**Product**
A robotic lawn mower for grasses that are kept long. It works inside a buried boundary wire.

**Who needs it, and why**
- Owners of lawns up to 1,000 m² who want them cut daily without supervision.
- We sell online at a middle price. Cost matters, but returns cost us more.

**Performance**
- Cutting height adjustable by hand from 70 mm or lower to 90 mm or higher, in steps of 5 mm or less. The setting can be read on the mower.
- Climbs a 30% slope.
- 24 V system; cutter at 2,500 rpm; mean draw 33 W while mowing.
- Mows 2.5 h per charge and recharges within 5 h.
- Reports status and position by mobile network, without home Wi-Fi.

**Size and mass**
- At most 700 × 550 × 340 mm, for the carton and for passing under garden furniture.
- At most 11 kg; one person carries it.

**Safety and environment**
- IEC 60335-2-107. The blades stop within 2 s of a lift or a stop command.
- Notices a collision from any side.
- IP55; lives outdoors in sun and rain and is hosed down.

**Must work with**
- Our charging station: 29 V DC through two sprung contacts, 40 mm apart and 180 mm above the lawn. They reach 50 mm back from the mower's foremost point.

**Delivery and returns**
- Travels assembled by parcel carrier; survives 0.5 m drops in its carton.
- The owner changes blades and battery at home with ordinary hand tools, without disturbing the weather sealing of the electronics.

**Volume and making**
- 30,000 a year.
- We have an assembly plant with a moulding shop, and contract suppliers for castings, forgings, sheet and tube work, machining, rubber, springs, textiles, electronics and packaging.

## Design

**What the lawn and the slope ask**

A 221 mm cutting circle at 0.38 m/s sweeps 0.084 m²/s, or about 750 m² in 2.5 h. Three charges a day pass over 1,000 m² more than twice, which leaves room for the overlap of random paths. A 300 mm circle would cut 36% more grass per metre. The lawn doesn't need that, and the 33 W would have to pay for it.

On a 30% slope at the 11 kg limit, gravity pulls with 31 N. Rolling drag, taken as a tenth of the weight, adds 10 N.

**A shell that feels and a chassis that seals**

The mower must notice pushes from any side and lifting, and must also keep out water jets. One rigid body with a sensing strip round it would feel pushes but not lifting. I split the jobs: a sealed chassis holds the electronics, and a loose shell floats over it on four sprung posts.

The shell moves 10 mm sideways. A magnet in its tail passes over Hall sensors inside the lid, so nothing pierces the wall. All four posts stand on plungers that rise 8 mm when the shell is lifted, and take their magnets away from switches below. With plungers at the front only, a lift by the tail's bumper would leave them seated, and only the accelerometer could notice it. The rear switches sit on two tongues of the main board.

TPU sockets snap over 13 mm balls. Each should hold about 60 N, still to be tested. The whole 11 kg hung evenly asks 27 N of each, but the front ones carry only 9.6 N, so each rear one may see 44 N. A lift by one corner asks more, and the test must include it.

**Raising the cutter, not the mower**

Changing the height of the whole chassis would mean moving both driven wheels and both casters. Instead the cutter motor sits in a cup that slides through the chassis floor, sealed by a rubber bellows.

An ordinary screw of 3 mm pitch would need 14 turns for the 41 mm travel, and no dial could show them. A four-start screw of 52.9 mm lead does it in 279°, so a pointer reads directly on 32 marks, 1.3 mm of height apart.

So steep a screw runs back under load. A 1 kg carriage turns it with 9.8 N × 52.9 mm / 2π = 0.08 N m. Two 4 mm balls, pressed into dimples at 20 mm radius with 7 N each, hold about 0.27 N m.

**Blades that give way**

A rigid bar brings the whole rotor's energy to a stone. Three thin blades on free pivots swing back instead. The motor drives the disc directly and gives 0.18 N m at 2,500 rpm, which is 47 W, with 0.35 N m at peak.

The blades stay about 135 mm inside the shell's flank. The disc's guard passes the swivelling casters with about 25 mm to spare.

**Two driven wheels**

Two rear wheels steer by their difference in speed, and two casters follow. Driving all four would add two gearmotors of 0.65 kg each, against a margin of 1 kg.

The wheels are 242 mm over the cleats. A 200 mm wheel would put the underside of the 45 mm gearbox at 77.5 mm, below the belly at 82 mm.

At 121 mm radius, the slope's 41 N is 2.5 N m a wheel at the mass limit and 2.3 N m at the estimated 10 kg. Each 90:1 gearmotor is rated at 2.5 N m, with 5 N m at peak.

The output shaft runs in two 6901 bearings, 13 mm apart. If one wheel carries all 108 N, the outer bearing sees 108 × 38 / 13 = 316 N, against a static rating of about 1.46 kN.

**Energy and docking**

Twelve 18650 cells give 86 Wh, or 2.6 h at 33 W. They lie low behind the axle in a bay that opens downward, so changing the pack doesn't open the chassis. A pack inside the chassis would make every owner disturb the main seal.

The charger makes 0.9 A from the station's 29 V, and 4.0 Ah takes 4.4 h before the final taper.

The nose has two nickel-plated contacts, 40 mm between centres and 39 mm behind the foremost point. They are 22 mm wide, so the mower may dock some way off centre. They sit on the chassis, and the shell's port is 104 mm wide so that its float doesn't matter.

**Stopping without the controller**

The stop button clears a hardware latch that only the start button sets again. A lost latch, a lift switch or a lost supply turns off the cutter's bridge, and a relay falls back and brakes the disc through resistors. A removable key disconnects the battery.

**Pieces for 30,000 a year**

This volume pays for injection moulds, and they form the bosses, ribs and seats that would otherwise be separate parts. A thermoformed shell would need its bosses and port added afterwards.

- Shell, cover, console and buttons are ASA, for sunlight. The shell is fed at five points. The sprues are drilled out where the cover and trim hide them.
- Chassis and lid are PP-GF30 with 3 mm walls, drafted to draw vertically. Slides form the gearbox seats.
- The cutter's cup, the disc and the caster forks are PA6-GF30, for stiffness.
- The drive wheels are PP with a TPE tread moulded over them, on sintered stainless hubs.
- Blades are stamped from 420 stainless steel, hardened and ground.

Motors, gearboxes, bearings, shaft seals, battery pack, vent and radio are bought. The radio hangs high under the plastic lid, where its antennas have a clear view upward.

**Leads, assembly and service**

Each wheel motor's lead carries its phases and Hall signals to the main board. The cutter's lead has a loop for its travel. The leads to the lid lie in loops, so it can lift 150 mm before they are unplugged.

The chassis takes the caster bearings, drives, bellows and cutter cup first, and then the boards. The lid arrives with console, posts and contacts fitted, and 14 screws close it on a 4 mm silicone cord squeezed by a quarter. Knob, battery, casters, disc and wheels follow from outside. Then the shell snaps on, and the safety key goes in last.

The owner reaches the battery through six screws and each blade through one.

**Check against the brief**

- Lawn of 1,000 m²: enough sweep; evenness of cut to be tested.
- Cutting height: met, 61 to 102 mm in steps of 1.3 mm, read on the dial.
- Slope: torque to be tested with the guard fingers. At 10 kg the rating leaves less than 4 N for their drag, and at 11 kg there's no reserve except the peak rating. If they drag more, the gearmotors need a higher rating. Grip on wet grass to be tested.
- 24 V and 2,500 rpm: met by the motor's rating.
- Mean 33 W and 2.5 h: to be tested. The margin is 4% with a new pack, before the drag of the guard fingers, and the disc at its full 47 W would empty it in under two hours. If it falls short, the pack needs cells above 2.0 Ah, and they a stronger charger.
- Recharge in 5 h: 4.4 h plus taper; to be tested. The radio's full 2 W would take about 0.1 A of the charger's 0.9 A and make that 5 h plus taper, so it must sleep on the station or the charger must give more.
- Mobile reporting: module fitted; reception to be tested.
- Boundary wire: two coils on the sensor board and one on the main board are planned to sense it; to be tested.
- Size: met, 631 × 492 × 305 mm, also with 10 mm of float and 8 mm of lift.
- Mass: 10 kg by estimate; to be weighed. One person carries it by the tail's grip, whose strength is to be tested.
- Blade stop in 2 s: missed. The estimate is 2 s, with no margin. Lower brake resistors must bring it surely below that; their value, and the current for relay and motor, have to be worked out.
- IEC 60335-2-107: missed. At the lowest cut the blades run about 9 mm below the hem at the flanks and 22 mm below it at the nose, so distance has to protect feet. Guard fingers under the shell's hem must keep feet out and let grass in; their reach and spacing have to be worked out and tried with a foot probe, and they'll add drag. Lifting by the tail's grip raises the chassis itself and leaves the plungers seated, and the accelerometer must notice the tilt. A switch in the grip must also trip the cutter's hardware stop when a hand takes hold; its lever, and a tight way for its signal through the tail's wall, have to be worked out.
- Collisions: sensed by the float; estimated at 15 to 30 N, to be tested from every side. Tall grass dragging on the guard fingers mustn't count as a push; to be tested too. A push low on the nose tips the shell's tail up, and whether the rear plungers then stay seated is also to be tested.
- IP55, hosing and years of sun: to be tested.
- Station: met for position and voltage, with contacts from 174 to 188 mm above the lawn. They push the station's springs back 11 mm; whether those have that travel must be asked.
- Carton drops: to be tested. The carton must support the chassis and wheels, not the floating shell.
- Home service: met with a screwdriver and a hex key. Used blade screws would need fresh thread lock each time, and if that is forgotten a blade can fly off. So each set of spare blades comes with three new screws that carry a dry locking patch, and its leaflet tells the owner to throw the old ones away.
- Middle price: not costed.

The guard fingers, the grip's switch and the lower brake resistors aren't yet in the model that follows. All three hold up its release, because each keeps someone clear of a moving blade.

design.py (build123d, millimetres) builds the pieces and their assembly, and ends with product, the parts list, where each made piece names the folder of its shop programs. Its other words: bodies: what moves as one, the first standing still; joins: how the copies of a body hold; joints: a tree, each at 0 in the pose drawn; stops: copies that meet at the end of a range; loops: pins that close a linkage; couples: gears, screws, belts and cables; followers: pushed along until they touch; rolls: how it runs on the floor; springs: their two ends; cables: drawn only; order: each copy with the way it comes from, and how far; show: about six seconds of the product at work; along: threaded on before the wire is fixed; slings: cloth or cord fast to two bodies; bends: pressed aside as the other moves; yearly: how many are made in a year; spec: the ratings, loads, sizes and flows of such a product; drives: what moves each axis. Part 1 of 3:

FILE: design.py
"""Boundary-wire robotic lawn mower, high cut. x to its right, y forward, z up; the origin lies on the lawn between the drive wheels."""

import math
from functools import cache

from build123d import *


CUT, KEEP = Mode.SUBTRACT, Mode.INTERSECT
SIDES = (1, -1)  # right, left
WALL = 3
BIG_SCREW, BIG_PILOT, BIG_CLEAR, BIG_BOSS, BIG_DEEP = (4.2, 13), 3.3, 4.8, 9, 11.5  # thread-forming screws of the housings
SMALL_SCREW, SMALL_PILOT, SMALL_CLEAR, SMALL_BOSS, SMALL_DEEP = (2.9, 9.5), 2.3, 3.3, 6.5, 9  # and of boards and covers
BOARD, BOARD_CORNER, BOARD_HOLE = 1.6, 4, 3.2

# Shell
COVER_WALL, COVER_BED, SEAM_GAP = 2.2, 2.5, 0.4
HEM = [(-200, 251), (-150, 222), (-90, 187, 60), (-40, 145, 200), (54, 66, 55), (260, 72, 400), (480, 84)]  # the lower edge from the side: y, z, radius
COVER_TIP = [(87, -116), (104, -113), (125, -107), (143, -96), (162, -77), (178, -52), (190, -22)]
TRIM_SEAM, TRIM_LINE = [(100, 146), (152, 192)], 30  # the seam from above; a second line lies so far ahead of it
TAIL_FIELD, TAIL_DEPTH = [(136, 205), (152, 256)], (1.2, 1.2, 1.2, 1.2, 1.2, 1, 0.3)  # the shallow field on the tail: its edge from behind, its depth line by line
NOSE_FIELD, NOSE_DEPTH = [(292, 240), (298, 212, 20), (366, 163, 15), (372, 140)], (-0.8, -0.8, -0.8, -0.8, 1.4, 1.4, -0.8)  # the flank's panel ends in a step: its edge from the side, the depth ahead of it
BADGE = (140, 22, 266)  # width, depth and y of the shallow field on the trim
COVER_SCREWS = [(135, -55, 263), (172, 125, 258), (182, 292, 240), (70, 378, 248)]  # x, y and the foot of the boss
TRIM_SCREWS = [(40, 290, 287), (113, 256, 288)]
BUMPER_SCREWS, BUMPER_TAB_Z, TAB_AHEAD, BUFFER_Z = [(45, -132), (112, -129)], 213, 10, 100
CORED_TO = (274, 293.5, 250.5, 240)  # the bosses of the posts and of the bumper are cored up to the wall
PORT = (104, 168, 198)  # width, sill and head of the charging port in the nose
SHELL_MAGNET, BUMP_SENSOR = (0, -109, 252), (5, -103)  # the collision sensors see 12 mT at rest, and 3 or 24 mT after 3 of the float
SPRUES, SPRUE_HOLE = [(0, 275), (140, -80), (-140, -80), (192, 215), (-192, 215)], 8  # the outer four feed the full wall from the edge of the bed; all are drilled out under cover and trim
GROOVES, GROOVE_HALF = (111, 122.5, 134), 71

# Chassis
PLAN = [(133, -122, 30), (133, 300, 40), (66, 365, 30)]  # right half at the seam: x, y, radius
BELLY_Z, FLOOR_Z, STEP_Y, SEAM_Z, DECK_Z, HUMP_Z = 82, 135, 48, 168, 184, 250
HUMP = [(62, -110, 20), (66, 55, 40), (95, 95, 40), (95, 233, 35)]
RIM_W, CORD, CORD_AT, GROOVE_W, GROOVE_H = 7.5, 4, 2.3, 5.2, 3
LID_SCREWS = [(50, -133), (144, -68), (144, 52), (144, 150), (144, 245), (127, 321), (56, 376)]
BAY, BAY_Y, BAY_H = (124, 74), -69, 47
BAY_ROOF, BAY_REACH = 2.5, 47
BAY_SCREWS = [(x, BAY_Y + s * y) for x, y in ((73, 28), (0, BAY_REACH), (-73, 28)) for s in SIDES]
PACK, PACK_LEAD, PACK_SOCKET, PLUG_D, PLUG_FLAT, PLUG_H, PAD_T, PAD_Y = (114, 68, 38), (35, BAY_Y), (12, 7, 9), 16, 7.4, 8, 5, 22.5
GRIP, GRIP_BACK, GRIP_FOOT, GRIP_WALL = 108, -146, 90, 4  # the carrying grip behind the tail wall: width, y of its back, its lower edge, its wall at the root
GASKET_W, BAY_GASKET_T, WINDOW_GASKET_T, OVERLAY_T = 5.5, 2.4, 1.5, 0.4
KEY_AT, KEY_D, KEY_TOP, KEY_CORE, KEY_GROOVE = (0, 14), 14, 143, 54.5, (11.4, 4, 6.7)  # the groove: diameter, foot and top
MAIN_BOARD, MAIN_Y, MAIN_Z = (180, 160), -2, 150
MAIN_SCREWS, BAY_POSTS, STEP_POSTS = [(84, -75), (84, 31)], [(18, -75)], [(36, 62)]  # on the belly, on the bay's roof and on the high floor
MAIN_POSTS = MAIN_SCREWS + BAY_POSTS + STEP_POSTS
CHARGER_BOARD, CHARGER_AT = (56, 68), (96, 128)
CHARGER_SCREWS, CHARGER_INLET, CHARGER_OUTLET = [(23.5, -29.5), (23.5, 29.5)], (0, 26), (0, -29)  # from its middle
FRONT_BOARD, FRONT_Y, FRONT_Z = (190, 46), 298, 150
FRONT_SCREWS = [(30, FRONT_Y - 17), (66, FRONT_Y + 17)]
PANEL_BOARD, PANEL_Y, PANEL_Z = (66, 158), -27, 243
PANEL_SCREWS = [(28, -76), (28, 46)]
WHEEL_SOCKET, CUTTER_SOCKET, CHARGE_SOCKET, RADIO_SOCKET, SENSOR_SOCKET = (79.5, 2), (12, 70), (62, 71), (-52, 72), (-74, 72)  # on the main board; the wheels' open sideways
BATTERY_SOCKET, PANEL_SOCKET, PANEL_PLUG, SENSOR_PLUG = (35, -74), (-35, -74), (0, -8), (-18, 296)
RADIO_Y, RADIO_Z, RADIO_SCREW = 85, 236, 33
VENT_AT, GROMMET_AT, WIRE_D, WIRE_PITCH, LEAD_LANE = (-100, 40), (0, 312), 2, 4, 88
NOSE_SCREWS, NOSE_Y, CONTACT_X, CONTACT_Y, CONTACT_T = [(36, 342)], 420, 20, 396, 0.8

# Drive wheels
AXLE_Y, WHEEL_X = -6, 170
WHEEL_R, TYRE_R, RIM_R, FACE_R, WHEEL_W, CLEATS = 121, 112, 106.5, 102, 30, 12
WINDOWS, WINDOW_IN, WINDOW_OUT, WINDOW_TURN = 5, 35, 94, -62

# Wheel drives
SEAT_X, FLANGE_T, FLANGE_PITCH, FLANGE_NOSE, FLANGE_RING = 142, 4, 47, 26.5, (47, 2)
GEARBOX_D, GEARBOX_L, GEARBOX_PCD, RATIO = 45, 48, 38, 90
MOTOR_D, MOTOR_L, MOTOR_PCD = 42, 45, 36
SHAFT_D, SHAFT_FLAT, HUB_AF, HUB_L = 12, 4.5, 28, 9
SLEEVE, SLEEVE_EDGE, BEARING_W = (12.05, 15, 7), 0.3, 6  # bore, outside and length of the spacers between the 6901 bearings and the hub
WHEEL_BEARINGS = (2, 2 + BEARING_W + SLEEVE[2])  # from the seat

# Casters
CASTER_AT, TRAIL, CASTER_R, CASTER_W, FORK_GAP, FORK_LEG = (109, 358), 25, 45, 36, 41, 4
CROWN_Z, TOWER_Z, PIN_D = 97, 121, 8

# Cutter; heights on the carriage count from the blades
CUTTER_Y, CUT_LOW, CUT_HIGH, CUT_D = 176, 61, 102, 221
CLICKS, SETTINGS, SETTING_NOW = 40, 32, 17  # clicks in a turn of the knob, those that are used, and the one drawn
CLICK, CLICK_RISE = 360 / CLICKS, (CUT_HIGH - CUT_LOW) / (SETTINGS - 1)
CUT_NOW, DIAL_LOW = CUT_LOW + SETTING_NOW * CLICK_RISE, 180 + CLICK * (SETTINGS - 1) / 2  # the dial's angles count from straight ahead
BLADE, BLADE_T, PIVOT_R, BLADE_PLAY, PIVOT_D, DISC_R = (35, 18), 0.6, 88, 1.4, 6, 97
HUB_Z, HUB_PCD, GUARD_R, CUP_Z, CUP_R, CUP_TOP, CAP_SCREW_X = 12, 32, 117, 28.5, 34, 136, 36.5
CUTTER_MOTOR, CUTTER_PCD, CUP_RING = (57, 48), 40, (51, 1.5)
WELL_R, WELL_TOP, GUIDE_PCD, GUIDE_Z, LUG_H = 54, 166, 128, (133, 183), 14
LEAD, STARTS, THREAD_R, ROOT_R, ROOT_W, THREAD_Z, COLLAR_Z, COLLAR_R, TOOTH_Z, TOOTH_ARC = CLICKS * CLICK_RISE, 4, 12, 10, 4.2, 186, 241, 16, 132, 24
DETENT_R, DETENT_BALL, DIMPLE_D, DETENT_TOP, NECK_D, NECK_TOP = 20, 4, 2.8, 282.8, 16, 272
KNOB_D, KNOB_Z, KNOB_TOP, KNURLS = 57, (269, 290), 299, 40

# Posts of the floating shell
REAR_POST, FRONT_POST, POST_Z, POST_SPRING, SPIGOT, SPRING_GRIP, BALL_D, BALL_Z = (103, -70), (85, 298), 194, (16.7, 2.5, 36), (12, 8), 0.3, 13, 243
THROAT_D, BALL_NECK = 11.2, 8.4
SOCKET_TOP, COLLAR_D, PLUNGER_D, PLUNGER_Z, POT_D, LIFT, FLOAT, CAP_PITCH = 257, 22, 14, 158, 25, 8, 10, 44

# Console
CONSOLE = [(46, -86, 12), (56, 48, 60), (86, 98, 50), (91, 218, 32)]
CONSOLE_TOP = [(-100, 274), (50, 291.5, 150), (225, 282)]  # from the side: y, z, radius
BOWL, BOWL_Z = [(52, 88, 26), (70, 125, 40), (72, 211, 26)], 266
CONSOLE_SCREWS = [(54, -40), (45, 224.5)]
CONSOLE_FEET, DRAIN = [((20, -84.8), (28, -84.8)), ((86.4, 136), (86.7, 144))], 2  # it stands clear of the lid, so that rain runs out all round
CONSOLE_LINES = [[(39, -84), (40, -20), (42, 35), (47, 62), (58, 88)], [(47, 0), (49, 40), (58, 66), (76, 98)]]  # scribed beside the keys
DIAL_R, TICK, LONG_TICK = 31, 2.5, 4
STOP = [(27, -90, 3), (34, -83, 3), (32.5, -56, 3), (27, -50, 3)]
START = [(33, -46, 3), (35, -9, 3)]
BUTTON_BAY = [(34.5, -100), (35.6, -8.4, 3)]
PANEL = [(33, -4, 2), (36, 39, 2)]
STOP_Y, START_Y, BUTTON_PITCH, BUTTON_FLOOR, SKIRT_Z, BUTTON_FOOT = -69, -29, 32, 266, 273, 262.5  # under the caps
LEVER_T, LEVER_W, TRUNNION_D, PRESS = 2.5, 43, 4, 8.5  # each cap rocks on a lever, by so many degrees
PIVOT_AHEAD, SPRING_AHEAD, MAGNET_AHEAD, LANDING_AHEAD = 27, 12, -4, -11  # from a cap's posts
LAMPS, LAMP_Y, BAR_Y, BAR_W = (-21, -7, 7, 21), 29, 15, 40


# ---------------------------------------------------------------- sketches and features
def rounded(corners, grow=0):
    """The outline through corners (x, y, radius), anticlockwise, grown all round."""
    points, edges, ends = [Vector(c[0], c[1]) for c in corners], [], []
    for k, corner in enumerate(corners):
        a, b = (points[k] - points[k - 1]).normalized(), (points[(k + 1) % len(points)] - points[k]).normalized()
        turn = math.atan2(a.cross(b).Z, a.dot(b))
        out = (Vector(a.Y, -a.X) + Vector(b.Y, -b.X)).normalized()
        tip = points[k] + out * (grow / math.cos(turn / 2))
        r = max(corner[2] + math.copysign(1, turn) * grow, 0.3) if corner[2:] else 0
        leg = r * abs(math.tan(turn / 2))
        ends.append((tip - a * leg, tip - out * math.copysign(r / math.cos(turn / 2) - r, turn), tip + b * leg, r))
    for (a, middle, b, r), following in zip(ends, ends[1:] + ends[:1]):
        edges += [Edge.make_three_point_arc(a, middle, b)] if r else []
        edges.append(Edge.make_line(b, following[0]))
    return Face(Wire(edges))


def both(half):
    """Places or corners of the right half, and their mirror images."""
    return [*half, *[(-p[0], *p[1:]) for p in half[::-1]]]


def oblong(w, d, r=0, x=0, y=0):
    return [(x + sx * w / 2, y + sy * d / 2, *[r] * bool(r)) for sx, sy in ((1, -1), (1, 1), (-1, 1), (-1, -1))]


def ring(r, count, start=0, x=0, y=0):
    return [(x + r * math.cos(a), y + r * math.sin(a)) for a in (math.radians(start + 360 * k / count) for k in range(count))]


def shrink(z0, z1, draft):
    return abs(z1 - z0) * math.tan(math.radians(draft))


def prism(corners, z0, z1, draft=0, grow=0, on=Plane.XY):
    """An outline drawn from z0, where it has its size, to z1 with draft."""
    start = on * (Pos(0, 0, z0) * rounded(corners, grow))
    if not draft:
        return Solid.extrude(start, on.z_dir * (z1 - z0))
    return Solid.make_loft([start.outer_wire(), (on * (Pos(0, 0, z1) * rounded(corners, grow - shrink(z0, z1, draft)))).outer_wire()], ruled=True)


def block(corners, z0, z1, draft=0, grow=0, mode=Mode.ADD, on=Plane.XY):
    add(prism(corners, z0, z1, draft, grow, on), mode=mode)


def peg(d, z0, z1, draft=0, x=0, y=0, on=Plane.XY):
    base = on * (Pos(x, y, z0) * Rot(180 * (z1 < z0), 0, 0))
    if not draft:
        return Solid.make_cylinder(d / 2, abs(z1 - z0), Plane(base))
    return Solid.make_cone(d / 2, d / 2 - shrink(z0, z1, draft), abs(z1 - z0), Plane(base))


def bosses(d, z0, z1, draft=0, at=((0, 0),), mode=Mode.ADD, on=Plane.XY):
    add([peg(d, z0, z1, draft, *p[:2], on) for p in at], mode=mode)


def holes(d, z0, z1, draft=0, at=((0, 0),), on=Plane.XY):
    bosses(d, z0, z1, draft, at, CUT, on)


def lead_ins(d, z, way, at=((0, 0),), size=0.6, on=Plane.XY):
    """Chamfers of 30 degrees at the mouths of holes that run from z along way."""
    holes(d + 2 * shrink(0, size, 30), z, z + way * 2 * size, 30, at, on)


def strip(a, b, width):
    a, b = Vector(*a[:2]), Vector(*b[:2])
    side = (b - a).normalized().cross(Vector(0, 0, 1)) * (width / 2)
    return [(p.X, p.Y) for p in (a + side, b + side, b - side, a - side)]


def ribs(lines, z0, z1, thick=2, on=Plane.XY):
    add([prism(strip(a, b, thick), z0, z1, 0.6, on=on) for a, b in lines])


def section(*points):
    """Half a section (radius, z), to revolve about z."""
    return Plane.XZ * rounded(points)


def turned(*points, x=0, y=0):
    return Pos(x, y) * Solid.revolve(section(*points), 360, Axis.Z)


def ring_groove(o_ring, z, way):
    """The groove in a flat face at z that squeezes an O-ring (bore, cord) by a quarter."""
    bore, cord = o_ring
    inner, outer, floor = bore / 2 - 0.15 * cord, bore / 2 + 1.2 * cord, z + way * 0.75 * cord
    return turned((inner, z), (outer, z), (outer, floor), (inner, floor))


def flatted(d, flat):
    """A round with one flat, at that distance from its middle."""
    half = math.sqrt(d * d / 4 - flat * flat)
    return Face(Wire([Edge.make_three_point_arc((flat, half), (-d / 2, 0), (flat, -half)), Edge.make_line((flat, -half), (flat, half))]))


def pleated(line, wall):
    """The section of a pleated wall that lies outside a zigzag (radius, z)."""
    return [*[(r + wall, z) for r, z in line], *line[::-1]]


def sideways(profile, half=300):
    """A side view (y, z, radius) drawn right across."""
    return prism(profile, -half, half, on=Plane.YZ)


def with_mirror(half):
    return half.fuse(half.mirror(Plane.YZ))


# ---------------------------------------------------------------- skin of the shell
# Character lines of the right half, from the hem up and into the well
WAIST = [(0, -171, 150), (67, -169, 150), (139, -162, 148), (207, -139, 146), (231, -96, 160), (233, -68, 164), (237, -35, 149), (241, 3, 127), (243, 40, 111),
         (244, 70, 107), (245, 107, 107), (246, 153, 107), (246, 215, 107), (243, 290, 107), (228, 358, 107), (182, 420, 107), (100, 450, 107), (0, 460, 107)]
CHEEK = [(0, -169, 170), (66, -167, 170), (138, -160, 168), (204, -138, 166), (228, -99, 186), (228, -76, 217), (228, -42, 240), (228, 3, 246), (229, 40, 234),
         (231, 70, 215), (236, 107, 182), (243, 153, 146), (244, 215, 138), (241, 290, 136), (226, 357, 134), (181, 418, 133), (99, 448, 133), (0, 458, 133)]
ARCH = [(0, -165, 192), (65, -163, 192), (135, -155, 190), (198, -136, 187), (219, -114, 203), (220, -92, 237), (220, -50, 260), (220, 4, 263), (221, 45, 250),
        (225, 78, 229), (232, 115, 194), (241, 158, 160), (243, 215, 154), (240, 290, 152), (224, 355, 150), (179, 416, 149), (98, 446, 149), (0, 456, 149)]
LEDGE = [(0, -152, 222), (62, -150, 222), (125, -145, 219), (178, -133, 216), (199, -113, 225), (205, -87, 250), (209, -46, 266), (212, 5, 267), (215, 47, 254),
         (219, 81, 232), (225, 120, 199), (231, 163, 168), (232, 215, 163), (229, 288, 161), (217, 351, 159), (175, 411, 158), (96, 441, 158), (0, 451, 158)]
BELT = [(0, -145, 237), (58, -143, 237), (112, -137, 235), (157, -126, 235), (177, -108, 243), (187, -80, 262), (197, -40, 271), (204, 6, 269), (210, 49, 257),
        (215, 84, 235), (222, 123, 217), (226, 165, 214), (226, 215, 214), (223, 286, 213), (207, 345, 212), (166, 402, 212), (92, 431, 212), (0, 440, 212)]
SEAM = [(0, -141, 245), (55, -139, 245), (100, -130, 247), (136, -117, 252), (153, -98, 263), (168, -70, 272), (184, -35, 274), (196, 8, 271), (204, 51, 260),
        (211, 87, 239), (214, 125, 230), (216, 167, 229), (216, 215, 228), (213, 284, 227), (199, 341, 226), (160, 396, 225), (88, 422, 225), (0, 431, 225)]
SHOULDER = [(0, -137, 252), (52, -135, 252), (90, -125, 254), (120, -109, 262), (133, -91, 270), (147, -64, 276), (162, -28, 279), (178, 14, 277), (192, 56, 267),
            (203, 91, 253), (209, 127, 247), (212, 168, 245), (212, 215, 245), (209, 282, 243), (195, 338, 241), (157, 391, 240), (87, 416, 240), (0, 425, 240)]
RIM_FOOT = [(0, -129, 265), (45, -128, 264), (76, -120, 262), (90, -105, 268), (97, -86, 275), (108, -57, 281), (118, -20, 286), (126, 22, 291), (132, 58, 294),
            (137, 92, 296), (142, 130, 297), (147, 168, 296), (147, 215, 292), (141, 268, 289), (128, 305, 285), (104, 324, 285), (56, 334, 286), (0, 337, 286)]
RIM = [(0, -117, 282), (38, -116, 282), (63, -112, 283), (76, -100, 285), (83, -82, 287), (90, -53, 291), (98, -15, 295), (107, 28, 298), (113, 60, 300),
       (121, 92, 301), (128, 130, 303), (135, 170, 305), (134, 213, 304), (127, 255, 300), (112, 281, 298), (91, 296, 299), (50, 306, 301), (0, 308, 301)]
CREST = [(0, -108, 282), (33, -107, 282), (55, -104, 283), (67, -95, 285), (73, -80, 287), (80, -52, 291), (87, -13, 295), (95, 30, 298), (100, 56, 300),
         (111, 84, 301), (117, 128, 304), (119, 168, 305), (118, 200, 305), (111, 222, 304), (98, 234, 303), (78, 240, 302), (42, 243, 302), (0, 244, 302)]
WELL = [(0, -103, 264), (30, -102, 264), (48, -99, 264), (57, -91, 264), (61, -78, 265), (65, -50, 268), (70, -12, 272), (77, 32, 276), (82, 60, 278),
        (99, 87, 280), (106, 128, 281), (108, 166, 281), (107, 195, 281), (102, 214, 281), (91, 225, 281), (74, 230, 281), (40, 233, 281), (0, 234, 281)]
SCOOP = [(0.6, 0, 0)] * 8 + [(0.65, 0, 0), (0.7, 0, 0), (0.76, 0, 1), (0.8, 0, 4), (0.78, 1, 6), (0.3, 2, 5), (0.3, 2, 1), (0.5, 3, 0), (0.6, 4, 0), (0.6, 4, 0)]
CROWN = [0] * 4 + [0.5, 1.5, 2.5, 4, 6, 8, 9, 8, 5, 2, 1, 1, 1, 1]  # how full the cover is beside the rim
BAND_DROP, BAND_TUCK = 50, 2  # the band under the waist leans in
LIP = 4  # the well's wall ends in a lip
SKIN_BLENDS = (0, 4, 12, 5, 5, 5, 1.5, 10, 4, 4, 12, 1.5, 4, 4, 2, 0)
STEPS, SEAM_LINE, FOOT_LINE, SCOOP_FLANK, BAND_WALL, BED_WALL = 4, 6, 11, 0.12, (1.7, 4.3), 4.4
# The bumper's lines, from its foot up; each runs from the middle round the right corner.
BUMPER = [[(0, -168, 68), (42, -167, 68), (72, -164, 68), (82, -163, 68), (92, -158, 68), (121, -151, 68), (140, -139, 68), (150, -124, 68), (153, -106, 68)],
          [(0, -169, 98), (42, -168, 98), (72, -165, 99), (82, -164, 99), (92, -159, 100), (121, -152, 101), (141, -140, 102), (151, -124, 103), (154, -106, 103)],
          [(0, -163, 147), (42, -162, 147), (72, -159, 147), (84, -158, 147), (95, -153, 147), (121, -147, 148), (139, -137, 150), (150, -123, 152), (153, -106, 152)],
          [(0, -161, 157), (42, -160, 157), (72, -157, 157), (85, -156, 157), (96, -154, 157), (122, -149, 159), (140, -138, 163), (150, -123, 170), (153, -106, 172)],
          [(0, -171, 180), (42, -170, 180), (72, -167, 180), (88, -165, 180), (106, -162, 180), (130, -156, 183), (143, -147, 194), (152, -131, 204), (155, -106, 204)],
          [(0, -168, 191), (42, -167, 191), (72, -164, 191), (88, -162, 191), (104, -160, 191), (125, -155, 192), (137, -148, 205), (148, -134, 218), (152, -106, 218)],
          [(0, -162, 196), (42, -161, 196), (72, -159, 196), (87, -157, 196), (102, -155, 196), (120, -151, 197), (131, -145, 210), (143, -132, 226), (148, -106, 226)],
          [(0, -147, 232), (42, -146, 232), (70, -144, 232), (84, -142, 232), (98, -140, 232), (112, -138, 233), (124, -134, 235), (136, -125, 240), (142, -106, 240)]]
BUMPER_BLENDS, BUMPER_WALL, BUMPER_END = (0, 3, 5, 8, 4, 3, 3, 0), 2.6, -118


def through(points, steps=STEPS, closed=True):
    """A smooth line through points, in steps between each two; it starts square to the middle plane, and ends so if closed."""
    flip = lambda p: Vector(-p.X, p.Y, p.Z)
    poles = points = [Vector(p) for p in points]
    padded = lambda p: [flip(p[1]), *p, flip(p[-2]) if closed else p[-1] * 2 - p[-2]]
    for _ in range(3):
        p = padded(poles)
        poles = [b + q - (a + b * 4 + c) / 6 for q, a, b, c in zip(points, p, p[1:], p[2:])]
    p = padded(poles)
    at = lambda i, t: (p[i] * (1 - t) ** 3 + p[i + 1] * (3 * t ** 3 - 6 * t * t + 4) + p[i + 2] * (3 * t * (1 + t - t * t) + 1) + p[i + 3] * t ** 3) / 6
    return [at(i, k / steps) for i in range(len(points) - 1) for k in range(steps)] + [at(len(points) - 2, 1)]


def along(rows, i, k):
    """The way of line k at section i."""
    way = (rows[min(i + 1, len(rows) - 1)][k] - rows[max(i - 1, 0)][k]).normalized()
    return Vector(math.copysign(1, way.X), 0, 0) if abs(rows[i][k].X) < 1e-6 else way


def outward(rows, i, k):
    return along(rows, i, k).cross(Vector(0, 0, 1)).normalized()


def sunk(rows, depth):
    """Sections moved under the surface by a depth, or by depth(section, line)."""
    out = []
    for i, row in enumerate(rows):
        spans = [b - a for a, b in zip(row, row[1:])]
        normals = [[along(rows, i, k).cross(spans[j]).normalized() for j in (max(k - 1, 0), min(k, len(spans) - 1))] for k in range(len(row))]
        out.append([p - (m + n) * ((depth(i, k) if callable(depth) else depth) / (1 + m.dot(n))) for k, (p, (m, n)) in enumerate(zip(row, normals))])
    return out


def blended(row, blends):
    """The poles of a section: straight between the character lines, and blended over each."""
    poles = [row[0]]
    for a, b, r, s in zip(row, row[1:], blends, blends[1:]):
        span = (b - a).length
        poles += [a + (b - a) / (3 + span / (r or span)), b - (b - a) / (3 + span / (s or span)), b]
    return poles


def curve(poles):
    return Edge.make_bspline(poles, [0] * 3 + list(range(len(poles) - 2)) + [len(poles) - 3] * 3, 3)


def layer(upper, lower, blends=SKIN_BLENDS, creased=False):
    """The right half of a wall, lofted station by station between two sets of sections; a creased underside runs straight from blend to blend."""
    wires = []
    for a, b in zip(upper, lower):
        a, b = blended(a, blends), blended(b, blends)[::-1]
        creases = [b[0], *((p + q * 4 + r) / 6 for p, q, r in zip(b[2::3], b[3::3], b[4::3])), b[-1]]
        under = map(Edge.make_line, creases, creases[1:]) if creased else [curve(b)]
        wires.append(Wire([curve(a), Edge.make_line(a[-1], b[0]), *under, Edge.make_line(b[-1], a[0])]))
    strips = [face for k in range(0, len(wires) - 1, STEPS) for face in Shell.make_loft(wires[k:k + STEPS + 1]).faces()]
    return Solid(Shell([Face(wires[0]), *strips, Face(wires[-1])]))


@cache
def skin_rows(lip=LIP):
    lines = [through(line) for line in (WAIST, CHEEK, ARCH, LEDGE, BELT, SEAM, SHOULDER, RIM_FOOT, RIM, CREST, WELL)]
    brow, foot = [], []
    crest = [Vector(high) * 0.8 + Vector(low) * 0.2 + Vector(0, 0, full) for low, high, full in zip(SHOULDER, RIM_FOOT, CROWN)]
    for low, high, (share, crown, deep) in zip(map(Vector, SHOULDER), crest, SCOOP):
        brow.append(low + (high - low) * share + Vector(0, 0, crown))
        foot.append(low + (high - low) * (share - SCOOP_FLANK) + Vector(0, 0, crown - deep))
    rows = [list(row) for row in zip(*lines[:7], through(foot), through(brow), through(crest), *lines[7:])]
    return [[row[0] - outward(rows, i, 0) * BAND_TUCK - Vector(0, 0, BAND_DROP), *row, row[-1] - outward(rows, i, -1) * lip] for i, row in enumerate(rows)]


@cache
def skin(top, bottom, lip=LIP):
    """What lies between two depths under the shell's skin."""
    return layer(sunk(skin_rows(lip), top), sunk(skin_rows(lip), bottom))


def shell_wall(i, k):
    """The shell's thickness at section i and line k: it carries a bed under cover and trim, and its band thins so that the core draws."""
    bed = min(max(i - 3, 0), 4) / 4 if SEAM_LINE <= k <= FOOT_LINE else min(max(i - 38, 0), 4) / 4 if k > FOOT_LINE else 0
    field = 0.6 * (i < 3 * STEPS and k < SEAM_LINE) + (i >= 13 * STEPS and SEAM_LINE - 2 <= k < SEAM_LINE)
    return BAND_WALL[k] if k < len(BAND_WALL) else WALL + (BED_WALL - WALL) * bed + field


def seen_from_above(k, first, last, grow):
    rows = skin_rows()
    return [Vector(p.X, p.Y) for p in (rows[i][k] + outward(rows, i, k) * grow for i in range(first, last + 1, 2))]


def trim_seam(ahead=0):
    start, end = map(Vector, TRIM_SEAM)
    normal = Vector(0, 0, 1).cross(end - start).normalized()
    return Plane(start - (end - start) * 0.3 + normal * ahead, z_dir=normal)


def cover_outline(grow, with_trim=False):
    """The right half of the cover from above; with_trim, that of the bed which takes both."""
    last = len(skin_rows()) - 1
    tip = [Vector(x + grow * k / 6, y - grow * (1 - k / 9)) for k, (x, y) in enumerate(COVER_TIP)]
    outer = tip + seen_from_above(SEAM_LINE, 7 * STEPS, last, 1 + grow)
    inner = [tip[0] - Vector(grow, 0)] * bool(grow) + [tip[0]] * (not grow) + seen_from_above(FOOT_LINE, 3 * STEPS, last, 1.5 - grow)
    a, b, beyond = Edge.make_spline(outer), Edge.make_spline(inner), Vector(-5, 0)
    corners = [outer[-1], outer[-1] + beyond, inner[-1] + beyond, inner[-1]]
    if with_trim:
        seam = trim_seam(-grow)
        b = b.split(seam, Keep.BOTTOM)
        end = max(b.vertices(), key=lambda v: v.Y).center()
        corners = [outer[-1], outer[-1] + beyond, Vector(0, seam.origin.Y) + beyond, seam.origin, end]
    return Face(Wire([a, b, *Wire.make_polygon(corners, close=False).edges(), *([Edge.make_line(inner[0], outer[0])] if grow else [])]))


def trim_outline():
    line = seen_from_above(FOOT_LINE, 10 * STEPS, len(skin_rows()) - 1, 1.5 - SEAM_GAP)
    edge = Edge.make_spline(line).split(trim_seam(), Keep.TOP)
    start = min(edge.vertices(), key=lambda v: v.Y).center()
    return Face(Wire([edge, *Wire.make_polygon([line[-1], line[-1] - Vector(5, 0), Vector(-5, trim_seam().origin.Y), trim_seam().origin, start], close=False).edges()]))


def upright(face):
    return Solid.extrude(Pos(0, 0, 200) * face, (0, 0, 120))


def under_skin(solids):
    """Bosses that rise through the skin, cut off inside its wall."""
    return [min(s.cut(skin(-0.6, 1.1, LIP + 2)).solids(), key=lambda part: part.bounding_box().min.Z) for s in solids]


def below_hem(drop=0):
    return sideways([(y, z - drop, *r) for y, z, *r in HEM][::-1] + [(HEM[0][0], 0), (HEM[-1][0], 0)])


# ---------------------------------------------------------------- shell
@cache
def half_shell():
    rows, feet = skin_rows(), [(REAR_POST, SOCKET_TOP), (FRONT_POST, SOCKET_TOP), *((p, BUMPER_TAB_Z) for p in BUMPER_SCREWS)]
    cups = COVER_SCREWS + TRIM_SCREWS
    hanging = [peg(13, z - 2.5, 315, -1, x, y) for x, y, z in cups]
    hanging += [peg(BIG_BOSS - 0.6, foot, 315, -0.55, *p) for p, foot in feet]
    hanging += [prism(oblong(22, 1.6, 0, *FRONT_POST), SOCKET_TOP + 4, 315, -0.6)]
    hanging += [prism(strip((x + u / 4, y + v / 4), (x + u, y + v), 1.4), BUMPER_TAB_Z, 290, -0.55) for x, y in BUMPER_SCREWS for u, v in ((-9, 9), (9, 9), (0, -11))]  # the bumper's tabs bear on these
    with BuildPart() as shell:
        add(layer(rows, sunk(rows, shell_wall), creased=True))
        add(below_hem(), mode=CUT)
        field = layer(sunk(rows, -2), sunk(rows, lambda i, k: TAIL_DEPTH[k] if k < len(TAIL_DEPTH) else -0.8))
        add(field & prism(both(TAIL_FIELD), 100, 170, on=Plane.XZ), mode=CUT)
        nose = layer(sunk(rows, -2), sunk(rows, lambda i, k: NOSE_DEPTH[min(k, len(NOSE_DEPTH) - 1)]))
        add(nose & sideways([*NOSE_FIELD, (HEM[-1][0], NOSE_FIELD[-1][1]), (HEM[-1][0], NOSE_FIELD[0][1])]), mode=CUT)
        for boss in under_skin(hanging):
            add(boss)
        add(skin(-1, COVER_BED, LIP + 2) & upright(cover_outline(SEAM_GAP, with_trim=True)), mode=CUT)
        for x, y, z in cups:
            holes(8, z, 315, -1, [(x, y)])
            holes(SMALL_CLEAR, z - 4, z + 1, 0, [(x, y)])
        for (place, foot), top in zip(feet, CORED_TO):
            holes(BIG_PILOT + 0.1, foot, top, 0.55, [place])
        width, sill, head = PORT
        block(oblong(width, head - sill, 8, 0, (sill + head) / 2), -430, -470, -3, mode=CUT, on=Plane.XZ)
    return shell.part


@cache
def shell_as_moulded():
    (x, y, z), (_, y0, z0), (_, y1, z1) = SHELL_MAGNET, WELL[0], CREST[0]
    under = lambda deep: sideways([(y - 20, z), (y + 20, z), (y + 20, z0 - deep), (y0 - deep, z0 - deep), (y1 - deep, z1 - deep), (y - 20, z1 - deep)], 20)  # the rim behind the well
    with BuildPart() as shell:
        add(with_mirror(half_shell()))
        add(peg(13, z, z1, -0.6, x, y) & under(1.7))
        holes(10.1, z, z + 3, 0, [(x, y)])
        add(peg(9, z, z1, 0.6, x, y) & under(3.6), mode=CUT)
    return shell.part


@cache
def make_shell():
    with BuildPart() as shell:
        add(shell_as_moulded())
        holes(SPRUE_HOLE, 235, 310, 0, SPRUES)
    return shell.part


def panel_of_skin(outline, screws):
    """A piece cut from the skin, with bosses that reach down into the shell's cups."""
    with BuildPart() as panel:
        add(skin(0, COVER_WALL) & upright(outline))
        add(under_skin([peg(6, z, 315, -0.6, x, y) for x, y, z in screws]))
        for x, y, z in screws:
            holes(SMALL_PILOT, z, z + SMALL_DEEP, 0, [(x, y)])
    return panel.part


@cache
def half_cover():
    return panel_of_skin(cover_outline(0), COVER_SCREWS)


@cache
def make_cover():
    with BuildPart() as cover:
        add(with_mirror(half_cover()))
    return cover.part


@cache
def half_trim():
    width, depth, y = BADGE
    scribe = skin(-0.6, 0.5, LIP + 2)
    with BuildPart() as trim:
        add(panel_of_skin(trim_outline(), TRIM_SCREWS))
        add(scribe & prism(oblong(width, depth, 6, 0, y), 290, 315), mode=CUT)
        add(scribe & prism(strip(*[(x, y + TRIM_LINE) for x, y in ((TRIM_SEAM[0][0] - 4, TRIM_SEAM[0][1]), TRIM_SEAM[1])], 1), 270, 315), mode=CUT)
        inner, outer = (seen_from_above(FOOT_LINE + 1, 12 * STEPS, len(skin_rows()) - 1, grow) for grow in (-2.4, -1.2))  # the line round its brow
        ends = [outer[-1], outer[-1] - Vector(2, 0), inner[-1] - Vector(2, 0), inner[-1]]
        add(scribe & upright(Face(Wire([Edge.make_spline(inner), Edge.make_spline(outer), Edge.make_line(inner[0], outer[0]), *Wire.make_polygon(ends, close=False).edges()]))), mode=CUT)
    return trim.part


@cache
def make_top_trim():
    with BuildPart() as trim:
        add(with_mirror(half_trim()))
    return trim.part


@cache
def bumper_rows():
    return [list(row) for row in zip(*(through(line, closed=False) for line in BUMPER))]


def bumper_layer(top, bottom):
    """A wall of the bumper; its last section is laid into a plane, outside the piece."""
    flat = lambda rows: rows[:-1] + [[Vector(p.X, BUMPER_END + 12, p.Z) for p in rows[-1]]]
    return layer(flat(sunk(bumper_rows(), top)), flat(sunk(bumper_rows(), bottom)), BUMPER_BLENDS)


@cache
def half_bumper():
    with BuildPart() as bumper:
        add(bumper_layer(0, BUMPER_WALL))
        add(below_hem(SEAM_GAP + 0.2), mode=KEEP)
        block(both([(0.1, 77), (80, 78, 300), (128, 81, 60), (146, 84, 14), (160, 98), (170, 260)])[1:-1], -BUMPER_END, 200, mode=KEEP, on=Plane.XZ)
        slots = [prism(oblong(2 * GROOVE_HALF, 3.2, 1.5, 0, z), 140, 180, on=Plane.XZ) for z in GROOVES]
        add(bumper_layer(-1, 1) & Compound(slots), mode=CUT)
        tabs = []
        for x, y in BUMPER_SCREWS:
            channel = [(x + 11, 0), (x - 11, 0), (x - 11, -20), (x - 9, -20), (x - 9, -WALL), (x + 9, -WALL), (x + 9, -20), (x + 11, -20)]
            tabs.append(prism([(u, BUMPER_TAB_Z + v) for u, v in channel], -y - TAB_AHEAD, 175, -0.55, -0.1, Plane.XZ))
        tabs.append(prism(oblong(GRIP / 3, 1.6, 0, GRIP / 3, BUFFER_Z), FLOAT - GRIP_BACK, 175, -0.55, on=Plane.XZ))  # meets the chassis' grip at the end of the float
        for tab in tabs:
            add(max(tab.cut(bumper_layer(-1, 1.2)).solids(), key=lambda part: part.bounding_box().max.Y))
        for x, y in BUMPER_SCREWS:
            block([(x + 2.4, y - 2.4, 2.3), (x + 2.7, y + TAB_AHEAD + 1), (x - 2.7, y + TAB_AHEAD + 1), (x - 2.4, y - 2.4, 2.3)], BUMPER_TAB_Z - 5, BUMPER_TAB_Z + 2, mode=CUT)
    return bumper.part


@cache
def make_rear_bumper():
    with BuildPart() as bumper:
        add(with_mirror(half_bumper()))
    return bumper.part


# ---------------------------------------------------------------- posts of the floating shell
@cache
def make_socket():
    """Snaps over a post's ball and holds about 60 N; the ball's centre is the origin."""
    top, cup = SOCKET_TOP - BALL_Z, BALL_D / 2 + 0.1
    throat = -math.sqrt(cup ** 2 - (THROAT_D / 2) ** 2)
    with BuildPart() as socket:
        revolve(section((0, -5.5), (9.7, -5.5), (9.5, 0), (7.2, 7), (7, top), (0, top)), Axis.Z)
        Sphere(cup, mode=CUT)
        revolve(section((0, -5.5), (7, -5.5), (THROAT_D / 2, throat - 0.8), (THROAT_D / 2, throat + 1), (0, throat + 1)), Axis.Z, mode=CUT)
        holes(8.8, 0, top - WALL, 0.6)
        holes(BIG_CLEAR, top - 4, top)
    return socket.part


@cache
def make_ball_stud():
    """Its origin is the face that sits on the spring."""
    (d, length), centre = SPIGOT, BALL_Z - POST_Z - POST_SPRING[2]
    with BuildPart() as stud:
        revolve(section((0, -length), (d / 2 - 0.6, -length), (d / 2 + 0.045, 1 - length), (d / 2 + 0.045, 0), (COLLAR_D / 2, 0.15), (COLLAR_D / 2, WALL - 0.2), (BALL_NECK / 2, WALL, 1), (BALL_NECK / 2, centre), (0, centre)), Axis.Z)
        with Locations((0, 0, centre)):
            Sphere(BALL_D / 2)
        holes(6.5, -length, 0, 0.6)
        holes(4.6, 0, centre + 3.5, 0.6)
    return stud.part


def coil(outer, wire, length):
    with BuildPart() as spring:
        revolve(section((outer / 2 - wire, 0), (outer / 2, 0), (outer / 2, length), (outer / 2 - wire, length)), Axis.Z)
    return spring.part


@cache
def make_post_spring():
    """It is coiled under size, so that the wire bites into the spigots; its bore is drawn as they open it"""
    outer, wire, length = POST_SPRING
    return coil(outer, wire - SPRING_GRIP / 2, length)


# Lift spring and boot ask 5 N for the whole lift; the chassis hangs on each front post with 9.6 N, and on each rear one with more
LIFT_SPRING = (18, 0.8, DECK_Z - PLUNGER_Z - WALL)
BOOT_Z, BOOT_R, BOOT_PLEAT, BOOT_WALL = DECK_Z + WALL, COLLAR_D / 2 - 0.6, 8, 2
BOOT_H = POST_Z + POST_SPRING[2] + WALL - BOOT_Z
BOOT_LINE = [(BOOT_R, 0), (BOOT_R, 5), *[(BOOT_R + 0.5 + BOOT_PLEAT * (k % 2), 6 + (BOOT_H - 10) * k / 8) for k in range(9)], (BOOT_R, BOOT_H - WALL), (BOOT_R, BOOT_H)]


@cache
def make_lift_spring():
    return coil(*LIFT_SPRING)


@cache
def make_post_boot():
    with BuildPart() as boot:
        revolve(section(*pleated(BOOT_LINE, BOOT_WALL)), Axis.Z)
    return boot.part


def spigot_section(z):
    """The outline of a spigot that a post's spring is wound on to, from its shoulder at z."""
    d, length = SPIGOT
    return [(d / 2 + 0.045, z), (d / 2 + 0.045, z + length - 1), (d / 2 - 0.6, z + length), (0, z + length)]


@cache
def make_lift_plunger():
    top = POST_Z - PLUNGER_Z
    with BuildPart() as plunger:
        revolve(section((0, 0), (POT_D / 2 - 0.6, 0), (POT_D / 2 - 0.6, WALL - 0.04), (PLUNGER_D / 2, WALL + 0.06, 0.5), (PLUNGER_D / 2, top), *spigot_section(top)), Axis.Z)
        holes(10.1, 0, 3.2)
        holes(10.5, 0, 0.5, 30)
        holes(8, 3, top + SPIGOT[1] - 2.5, 0.8)
    return plunger.part


@cache
def make_plunger_cap():
    """Guides the plunger, ends its lift and squeezes the O-ring; its origin lies on the deck."""
    stop = PLUNGER_Z + WALL + LIFT - DECK_Z
    with BuildPart() as cap:
        bosses(34, 0, WALL)
        block(oblong(10, CAP_PITCH + 10, 4.9), 0, WALL)
        bosses(COLLAR_D, WALL, 8, 0.6)
        bosses(POT_D - 0.2, 0, stop, 0.8)
        holes(20.4, stop, 0, 0.6)
        holes(PLUNGER_D + 0.4, 0, 8, -0.55)
        revolve(section((12.9, 0), (15.6, 0), (15.6, 1.5), (12.9, 1.5)), Axis.Z, mode=CUT)
        holes(SMALL_CLEAR, 0, WALL, 0, ring(CAP_PITCH / 2, 2, 90))
    return cap.part


# ---------------------------------------------------------------- chassis
def tub(inset, radius):
    """The chassis' body, inset from its outside: a deep belly behind, and a high floor over the disc."""
    with BuildPart() as body:
        block(both(PLAN), SEAM_Z + inset, BELLY_Z + inset, 1, -inset)
        step = [(STEP_Y - inset - 3, BELLY_Z - 10), (400, BELLY_Z - 10), (400, FLOOR_Z + inset), (STEP_Y - inset, FLOOR_Z + inset, 3 + inset)]
        add(sideways(step), mode=CUT)
        fillet(body.faces().sort_by(Axis.Z)[0].edges(), radius)
    return body.part


def pillars(places, foot, top, d, pilot, deep):
    """Tall bosses on a floor whose underside is at foot, cored from below."""
    shoulder = top - deep - 2
    bosses(d + 3, shoulder, foot + 1, -1, places)
    bosses(d, shoulder, top, 0.6, places)
    holes(d - 1.6, shoulder - 2.5, foot, -1, places)
    holes(pilot, top, top - deep, 0, places)


def seat_plane(side):
    """On the rear axle, with z outward."""
    return Plane((0, AXLE_Y, WHEEL_R), (0, side, 0), (side, 0, 0))


GUIDE_SCREWS = ring(GUIDE_PCD / 2, 4, 45, 0, CUTTER_Y)
CHARGER_POSTS = [(CHARGER_AT[0] + x, CHARGER_AT[1] + y) for x, y in both(CHARGER_SCREWS)]
FLANGE_SCREWS = [c[:2] for c in oblong(FLANGE_PITCH, FLANGE_PITCH)]


def toward_wall(p):
    """The nearest point inside the chassis' wall."""
    return tuple(rounded(both(PLAN), -1.6).outer_wire().closest_points(Vertex(p[0], p[1], 0))[0])[:2]

@cache
def make_lower_chassis():
    plan, bay, (cx, cy) = both(PLAN), oblong(*BAY, 6, 0, BAY_Y), CASTER_AT
    with BuildPart() as chassis:
        add(tub(0, 6))
        loft([Pos(0, 0, SEAM_Z - 8.5) * rounded(plan, -1), Pos(0, 0, SEAM_Z - 5.5) * rounded(plan, RIM_W)], ruled=True)
        block(plan, SEAM_Z, SEAM_Z - 5.5, 0, RIM_W)
        bosses(BIG_BOSS, SEAM_Z, SEAM_Z - 14, 0.6, both(LID_SCREWS))
        ribs([(p, toward_wall(p)) for p in both(LID_SCREWS)], SEAM_Z - 3, SEAM_Z - 13)
        for side in (1, -1):
            seat = seat_plane(side)  # the gearmotor's seat
            bosses(GEARBOX_D + 9, SEAT_X, PLAN[0][0] - 3, -1, on=seat)
            bosses(BIG_BOSS, SEAT_X, PLAN[0][0] - 3, -1, FLANGE_SCREWS, on=seat)
            tower = (side * cx, cy)  # the caster's tower
            stays = [(tower, toward_wall((side * (cx + dx), cy + dy))) for dx, dy in ((0, -30), (-30, 0))]
            block([(side * x, y) for x, y in ((cx + 12, cy - 5), (cx - 5, cy + 12), (cx - 42, cy + 4), (cx + 4, cy - 42))][::side], SEAM_Z, SEAM_Z - WALL)
            bosses(28, SEAM_Z, TOWER_Z, 0.6, [tower])
            ribs(stays, SEAM_Z - 1, FLOOR_Z + 2, 3)
        grip, tail = oblong(GRIP, 60, 8, 0, GRIP_BACK + 30), prism(plan, SEAM_Z, BELLY_Z, 1, -0.5)  # the grip opens downward
        add(prism(grip, SEAM_Z, GRIP_FOOT, 0.55) - prism(grip, SEAM_Z - WALL, GRIP_FOOT, -0.55, -GRIP_WALL) - tail)
        add(tub(WALL, 3), mode=CUT)
        add(prism(plan, SEAM_Z, SEAM_Z - GROOVE_H, 0, CORD_AT + GROOVE_W / 2) - prism(plan, SEAM_Z, SEAM_Z - GROOVE_H, 0, CORD_AT - GROOVE_W / 2), mode=CUT)
        holes(BIG_PILOT, SEAM_Z, SEAM_Z - BIG_DEEP, 0, both(LID_SCREWS))
        for side in (1, -1):
            holes(GEARBOX_D + 0.7, SEAT_X, PLAN[0][0] - 8, 0.55, on=seat_plane(side))
            lead_ins(GEARBOX_D + 0.7, SEAT_X, -1, on=seat_plane(side))
            holes(BIG_PILOT + 0.1, SEAT_X, PLAN[0][0] - 1.3, 0.6, FLANGE_SCREWS, on=seat_plane(side))
        towers = both([CASTER_AT])
        holes(21.95, SEAM_Z, SEAM_Z - 7, 0, towers)  # seats of 608 bearings
        holes(21.95, TOWER_Z, TOWER_Z + 7, 0, towers)
        holes(19.8, SEAM_Z - 7, TOWER_Z + 7, 0.6, towers)
        lead_ins(21.95, SEAM_Z, -1, towers)
        lead_ins(21.95, TOWER_Z, 1, towers)
        # ribs on both floors
        ribs([((x, -30), (x, STEP_Y - 4)) for x in (-36, 36)] + [((-129.5, y), (129.5, y)) for y in (-31, 26)], BELLY_Z + 2, BELLY_Z + 13)
        ribs([((-131, y), (131, y)) for y in (70, 120, CUTTER_Y, 232, 270)] + [((x, STEP_Y + 3), (x, 270)) for x in (-85, 0, 85)], FLOOR_Z + 2, FLOOR_Z + 11)
        ribs([((4 * s - LEAD_LANE, CUTTER_Y), (11 * s - LEAD_LANE, CUTTER_Y)) for s in SIDES], FLOOR_Z + 10, FLOOR_Z + 25, 1.8)  # a fork for the sensors' lead
        # the battery's bay opens downward
        block(bay, BELLY_Z + 1, BELLY_Z + BAY_H + BAY_ROOF, 1, BAY_ROOF)
        block(bay, BELLY_Z, BELLY_Z + BAY_H, 1, mode=CUT)
        stays = [((x, BAY_Y + s * (PACK[1] / 2 + 0.2)), (x, BAY_Y + s * BAY[1] / 2)) for x in (-45, 45) for s in (1, -1)]
        ribs(stays + [((s * (PACK[0] / 2 + 0.2), y), (s * BAY[0] / 2, y)) for y in (BAY_Y - 20, BAY_Y + 20) for s in (1, -1)], BELLY_Z + BAY_H + 0.5, BELLY_Z + 12, 2.2)
        add(Pos(*PACK_LEAD) * Solid.extrude(Pos(0, 0, BELLY_Z + BAY_H - 1) * flatted(PLUG_D, PLUG_FLAT), (0, 0, BAY_ROOF + 2)), mode=CUT)
        bosses(BIG_BOSS, BELLY_Z + 1, BELLY_Z + 13.5, 0.6, BAY_SCREWS)
        bosses(BIG_BOSS - 0.4, BELLY_Z, BELLY_Z + 6, -0.6, [(0, BAY_Y - BAY_REACH)])  # fills the belly's round edge
        holes(BIG_PILOT, BELLY_Z, BELLY_Z + 11, 0, BAY_SCREWS)
        # blind socket of the safety key
        bosses(KEY_D + 6, BELLY_Z + 1, KEY_TOP + 2, 0.6, [KEY_AT])
        holes(KEY_D + 0.6, BELLY_Z, KEY_TOP, 0.6, [KEY_AT])
        lead_ins(KEY_D + 0.6, BELLY_Z, 1, [KEY_AT], 1)
        # the cutter's well
        bosses(2 * WELL_R + 7, WELL_TOP, FLOOR_Z + 1, -1.5, [(0, CUTTER_Y)])
        pillars(GUIDE_SCREWS, FLOOR_Z, WELL_TOP, BIG_BOSS, BIG_PILOT, BIG_DEEP)
        holes(2 * WELL_R, WELL_TOP, FLOOR_Z - 1, -1.5, [(0, CUTTER_Y)])
        pillars(both(MAIN_SCREWS), BELLY_Z, MAIN_Z, SMALL_BOSS, SMALL_PILOT, SMALL_DEEP)
        for places, top, foot in ((both(BAY_POSTS), MAIN_Z, BELLY_Z + BAY_H), (both(STEP_POSTS) + CHARGER_POSTS, MAIN_Z, FLOOR_Z), (both(FRONT_SCREWS), FRONT_Z, FLOOR_Z)):
            bosses(SMALL_BOSS, top, foot + 1, -0.6, places)
            holes(SMALL_PILOT + 0.1, top, foot + WALL, 0.55, places)
    return chassis.part


@cache
def make_chassis_seal():
    path = rounded(both(PLAN), CORD_AT).outer_wire()
    with BuildPart() as seal:
        sweep(Plane(path @ 0, z_dir=path % 0) * Face(Wire.make_circle(CORD / 2)), path)
    return seal.part


def dome(inset):
    """The lid's body, inset from its outside: a low deck, and a hump under the shell's well."""
    with BuildPart() as body:
        block(both(PLAN), SEAM_Z - WALL - inset, DECK_Z - inset, 2, -WALL - 0.35 - inset)
        fillet(body.faces().sort_by(Axis.Z)[-1].edges(), 5 - inset)
        chamfer(body.faces().sort_by(Axis.Z)[0].edges(), 1)  # leads the spigot into the chassis
        block(both(HUMP), DECK_Z - 8, HUMP_Z - inset, 2, 2.5 - inset)
        fillet(body.faces().sort_by(Axis.Z)[-1].edges(), 5 - inset)
    return body.part


LAMP_FIELD = oblong(54, 24, 4, 0, (LAMP_Y + BAR_Y) / 2)
LAMP_SCREWS = [(38, (LAMP_Y + BAR_Y) / 2)]
BUTTON_YS = (STOP_Y, START_Y)
LEVER_Z, LUG_X = BUTTON_FOOT - LEVER_T, LEVER_W / 2 + 1.4
TRUNNIONS, DETENTS = both([(LUG_X, y + PIVOT_AHEAD) for y in BUTTON_YS]), both([(DETENT_R, CUTTER_Y)])
WEB_Z = 283.5  # the underside of the knob's web, which has the detent's dimples
DETENT_Z = WEB_Z - math.sqrt(DETENT_BALL ** 2 - DIMPLE_D ** 2) / 2
DETENT_SPRING = (3.8, 0.6, 14)
DETENT_FOOT = DETENT_Z - math.sqrt(DETENT_BALL ** 2 - (DETENT_SPRING[0] - 2 * DETENT_SPRING[1]) ** 2) / 2 - DETENT_SPRING[2]


def blind_bosses(places, top, d, pilot, deep):
    """Bosses that hang inside the lid and take a screw from outside."""
    bosses(d, top - 1, top - deep - 2, 0.6, places)
    holes(pilot, top, top - deep, 0, places)


@cache
def make_lid():
    plan, axis, roof = both(PLAN), [(0, CUTTER_Y)], HUMP_Z - WALL
    with BuildPart() as lid:
        add(dome(0))
        block(plan, SEAM_Z, SEAM_Z + WALL, 0, RIM_W)
        add([prism(oblong(11, 11, 2.5, x, y), SEAM_Z, SEAM_Z + WALL) for x, y in both(LID_SCREWS)])
        add(dome(WALL), mode=CUT)
        holes(BIG_CLEAR, SEAM_Z, SEAM_Z + WALL, 0, both(LID_SCREWS))
        ribs([((side * 127.5, y), (side * x, y)) for side in (1, -1) for x, y in ((66, -25), (96, 120), (96, 180))] + [((-127.5, 258), (127.5, 258))], DECK_Z - 2, DECK_Z - 11)
        for x, y in both([REAR_POST, FRONT_POST]):  # the lift plungers' pots
            bosses(POT_D + 5, DECK_Z - 1, PLUNGER_Z - 2, 0.6, [(x, y)])
            holes(POT_D + 0.1, DECK_Z, PLUNGER_Z, 0.6, [(x, y)])
            blind_bosses(ring(CAP_PITCH / 2, 2, 90, x, y), DECK_Z, SMALL_BOSS, SMALL_PILOT, SMALL_DEEP - 1)
        blind_bosses(both(NOSE_SCREWS), DECK_Z, BIG_BOSS, BIG_PILOT, BIG_DEEP)
        blind_bosses(both(CONSOLE_SCREWS), HUMP_Z, BIG_BOSS, BIG_PILOT, BIG_DEEP)
        blind_bosses(both(LAMP_SCREWS), HUMP_Z, SMALL_BOSS, SMALL_PILOT, SMALL_DEEP - 1)
        bosses(SMALL_BOSS, roof + 1, PANEL_Z + BOARD + SMALL_DEEP + 2, 0.6, both(PANEL_SCREWS))
        for places, z in ((PANEL_SCREWS, PANEL_Z), ([(RADIO_SCREW, RADIO_Y)], RADIO_Z)):
            bosses(SMALL_BOSS, z + BOARD, roof + 1, -0.6, both(places))
            holes(SMALL_PILOT, z + BOARD, z + BOARD + SMALL_DEEP, 0, both(places))
        # saddles that close the slots of the buttons' levers, and spigots for their springs
        add([prism(oblong(2.4, TRUNNION_D, 0, *p), roof + 1, LEVER_Z - TRUNNION_D / 2 - 0.2, 0.6) for p in TRUNNIONS])
        bosses(6.4, roof + 1, HUMP_Z + 1.5, 3, [(0, y + SPRING_AHEAD) for y in BUTTON_YS])
        block(LAMP_FIELD, roof, HUMP_Z, mode=CUT)
        holes(12, DECK_Z - WALL, DECK_Z, 0, [VENT_AT, GROMMET_AT])
        # the height screw's bearing, and a tower for a detent on each side of it
        add(turned((0, roof + 1), (40, roof + 1), (40, HUMP_Z), (NECK_D / 2, HUMP_Z + 1.5), (0, HUMP_Z + 1.5), y=CUTTER_Y))  # takes the screw's thrust at the lowest cut
        bosses(NECK_D + 5.5, roof + 1, NECK_TOP, 0.6, axis)
        bosses(NECK_D + 5.5, roof + 1, COLLAR_Z + WALL + 0.2, 0.6, axis)
        bosses(8.6, DETENT_TOP, roof + 1, -0.6, DETENTS)
        holes(NECK_D + 0.15, NECK_TOP, COLLAR_Z, -0.56, axis)
        lead_ins(NECK_D + 0.7, COLLAR_Z + WALL + 0.2, 1, axis, 1)
        holes(DETENT_BALL + 0.25, DETENT_TOP, DETENT_FOOT, 0.55, DETENTS)
        holes(5, roof, DETENT_FOOT - 2.5, 0.6, DETENTS)
    return lid.part


BAY_MOUTH, PAD = oblong(*BAY, 6), oblong(PACK[0] - 4, 22, 3)


@cache
def make_battery_cover():
    """Its origin lies on the belly, under the bay's middle."""
    places = [(x, y - BAY_Y) for x, y in BAY_SCREWS]
    with BuildPart() as cover:
        block(oblong(BAY[0] + 34, BAY[1] + 13, 8), -1.5, -4)
        block(oblong(18, 2 * BAY_REACH + 11, 4), -1.5, -4)
        bosses(BIG_BOSS, -2, 0, 0, places)
        block(BAY_MOUTH, -2, 2, 3, -0.25)
        block(BAY_MOUTH, 2, -1.5, 3, -2.4, CUT)
        ribs([((x, 1 - BAY[1] / 2), (x, BAY[1] / 2 - 1)) for x in (-40, -13, 13, 40)], -2, 2, 1.6)
        ribs([((-70, y), (70, y)) for y in (-41, -17, 0, 17, 41)] + [((x, -BAY_REACH - 2), (x, BAY_REACH + 2)) for x in (-6.5, 6.5)], -3.5, -12, 1.8)
        holes(BIG_CLEAR, -4, 0, 0, places)
    return cover.part


@cache
def make_battery_gasket():
    with BuildPart() as gasket:
        block(BAY_MOUTH, 0, BAY_GASKET_T, 0, GASKET_W)
        block(BAY_MOUTH, 0, BAY_GASKET_T, mode=CUT)
    return gasket.part


@cache
def make_battery_pad():
    with BuildPart() as pad:
        block(PAD, 0, PAD_T)
    return pad.part


@cache
def make_battery():
    """Twelve 18650 cells in two layers under a sleeve, with the protection board and a keyed three-pole socket on top."""
    width, length, height = PACK
    cell = height / 2
    with BuildPart() as pack:
        bosses(cell - 0.1, -length / 2, length / 2, 0, [((k - 2.5) * width / 6, cell * z) for k in range(6) for z in (0.5, 1.5)], on=Plane.XZ)
        block(oblong(width - 6, height - 6, 5, 0, cell), -length / 2, length / 2, on=Plane.XZ)
        block(oblong(width - 14, length, 0), height - 5, height)
        block(oblong(width - 14, length, 0), 0, 5)
        block(oblong(*PACK_SOCKET[:2], 1, PACK_LEAD[0]), height, height + PACK_SOCKET[2])
    return pack.part


@cache
def make_battery_plug():
    """Snaps into the bay's roof, where its origin lies, and mates as the pack is pushed home."""
    r = PLUG_D / 2 - 0.05
    with BuildPart() as plug:
        revolve(section((0, -2.5), (11, -2.5), (11, 0), (10, 0), (10, -1.15), (r, -1.15), (r, BAY_ROOF), (r + 0.45, BAY_ROOF), (r + 0.45, BAY_ROOF + 0.6), (r - 0.4, BAY_ROOF + 3), (r - 0.4, PLUG_H), (0, PLUG_H)), Axis.Z)
        block(oblong(4, PLUG_D, 0, PLUG_FLAT + 1.95), 0, PLUG_H, mode=CUT)
        block(oblong(*PACK_SOCKET[:2], 1), -2.5, PLUG_H - 2, 0, 0.2, CUT)
        block(oblong(*PACK_SOCKET[:2], 1), -2.5, -1.5, 30, 0.78, CUT)
        holes(WIRE_D, 0, PLUG_H, 0, [(k * WIRE_PITCH, 0) for k in (-1, 0, 1)])  # the wires are sealed in
    return plug.part


@cache
def make_safety_key():
    """Its magnet closes a reed switch on the main board, and an O-ring keeps it in its socket, which it vents; its origin lies on the belly."""
    top, r, (groove, low, high) = KEY_TOP - BELLY_Z - 1, KEY_D / 2, KEY_GROOVE
    with BuildPart() as key:
        revolve(section((0, -2.5), (12, -2.5), (12, 0), (r + 0.1, 0), (r + 0.05, low), (groove / 2, low), (groove / 2, high), (r, high), (r - 0.9, top), (0, top)), Axis.Z)
        ribs([((-10, y), (10, y)) for y in (-6.3, 6.3)], -2, -9, 2.2)
        holes(8, -2.5, KEY_CORE, 0.6)
        holes(6.1, top, top - 3)
        holes(1.8, top, KEY_CORE, 0, [(0, 3.3)])
    return key.part


CONTACT_W, CONTACT_BEND, CONTACT_LEG, CONTACT_TAB = 22, 1.6, 13, (6.3, 12)
CONTACT_BACK, CONTACT_FRONT, CONTACT_HOLES = -7, NOSE_Y + 0.6 - CONTACT_Y, [(0, 0), (0, 14)]
CONTACT_SCREWS = both([(CONTACT_X + x, CONTACT_Y + y) for x, y in CONTACT_HOLES])
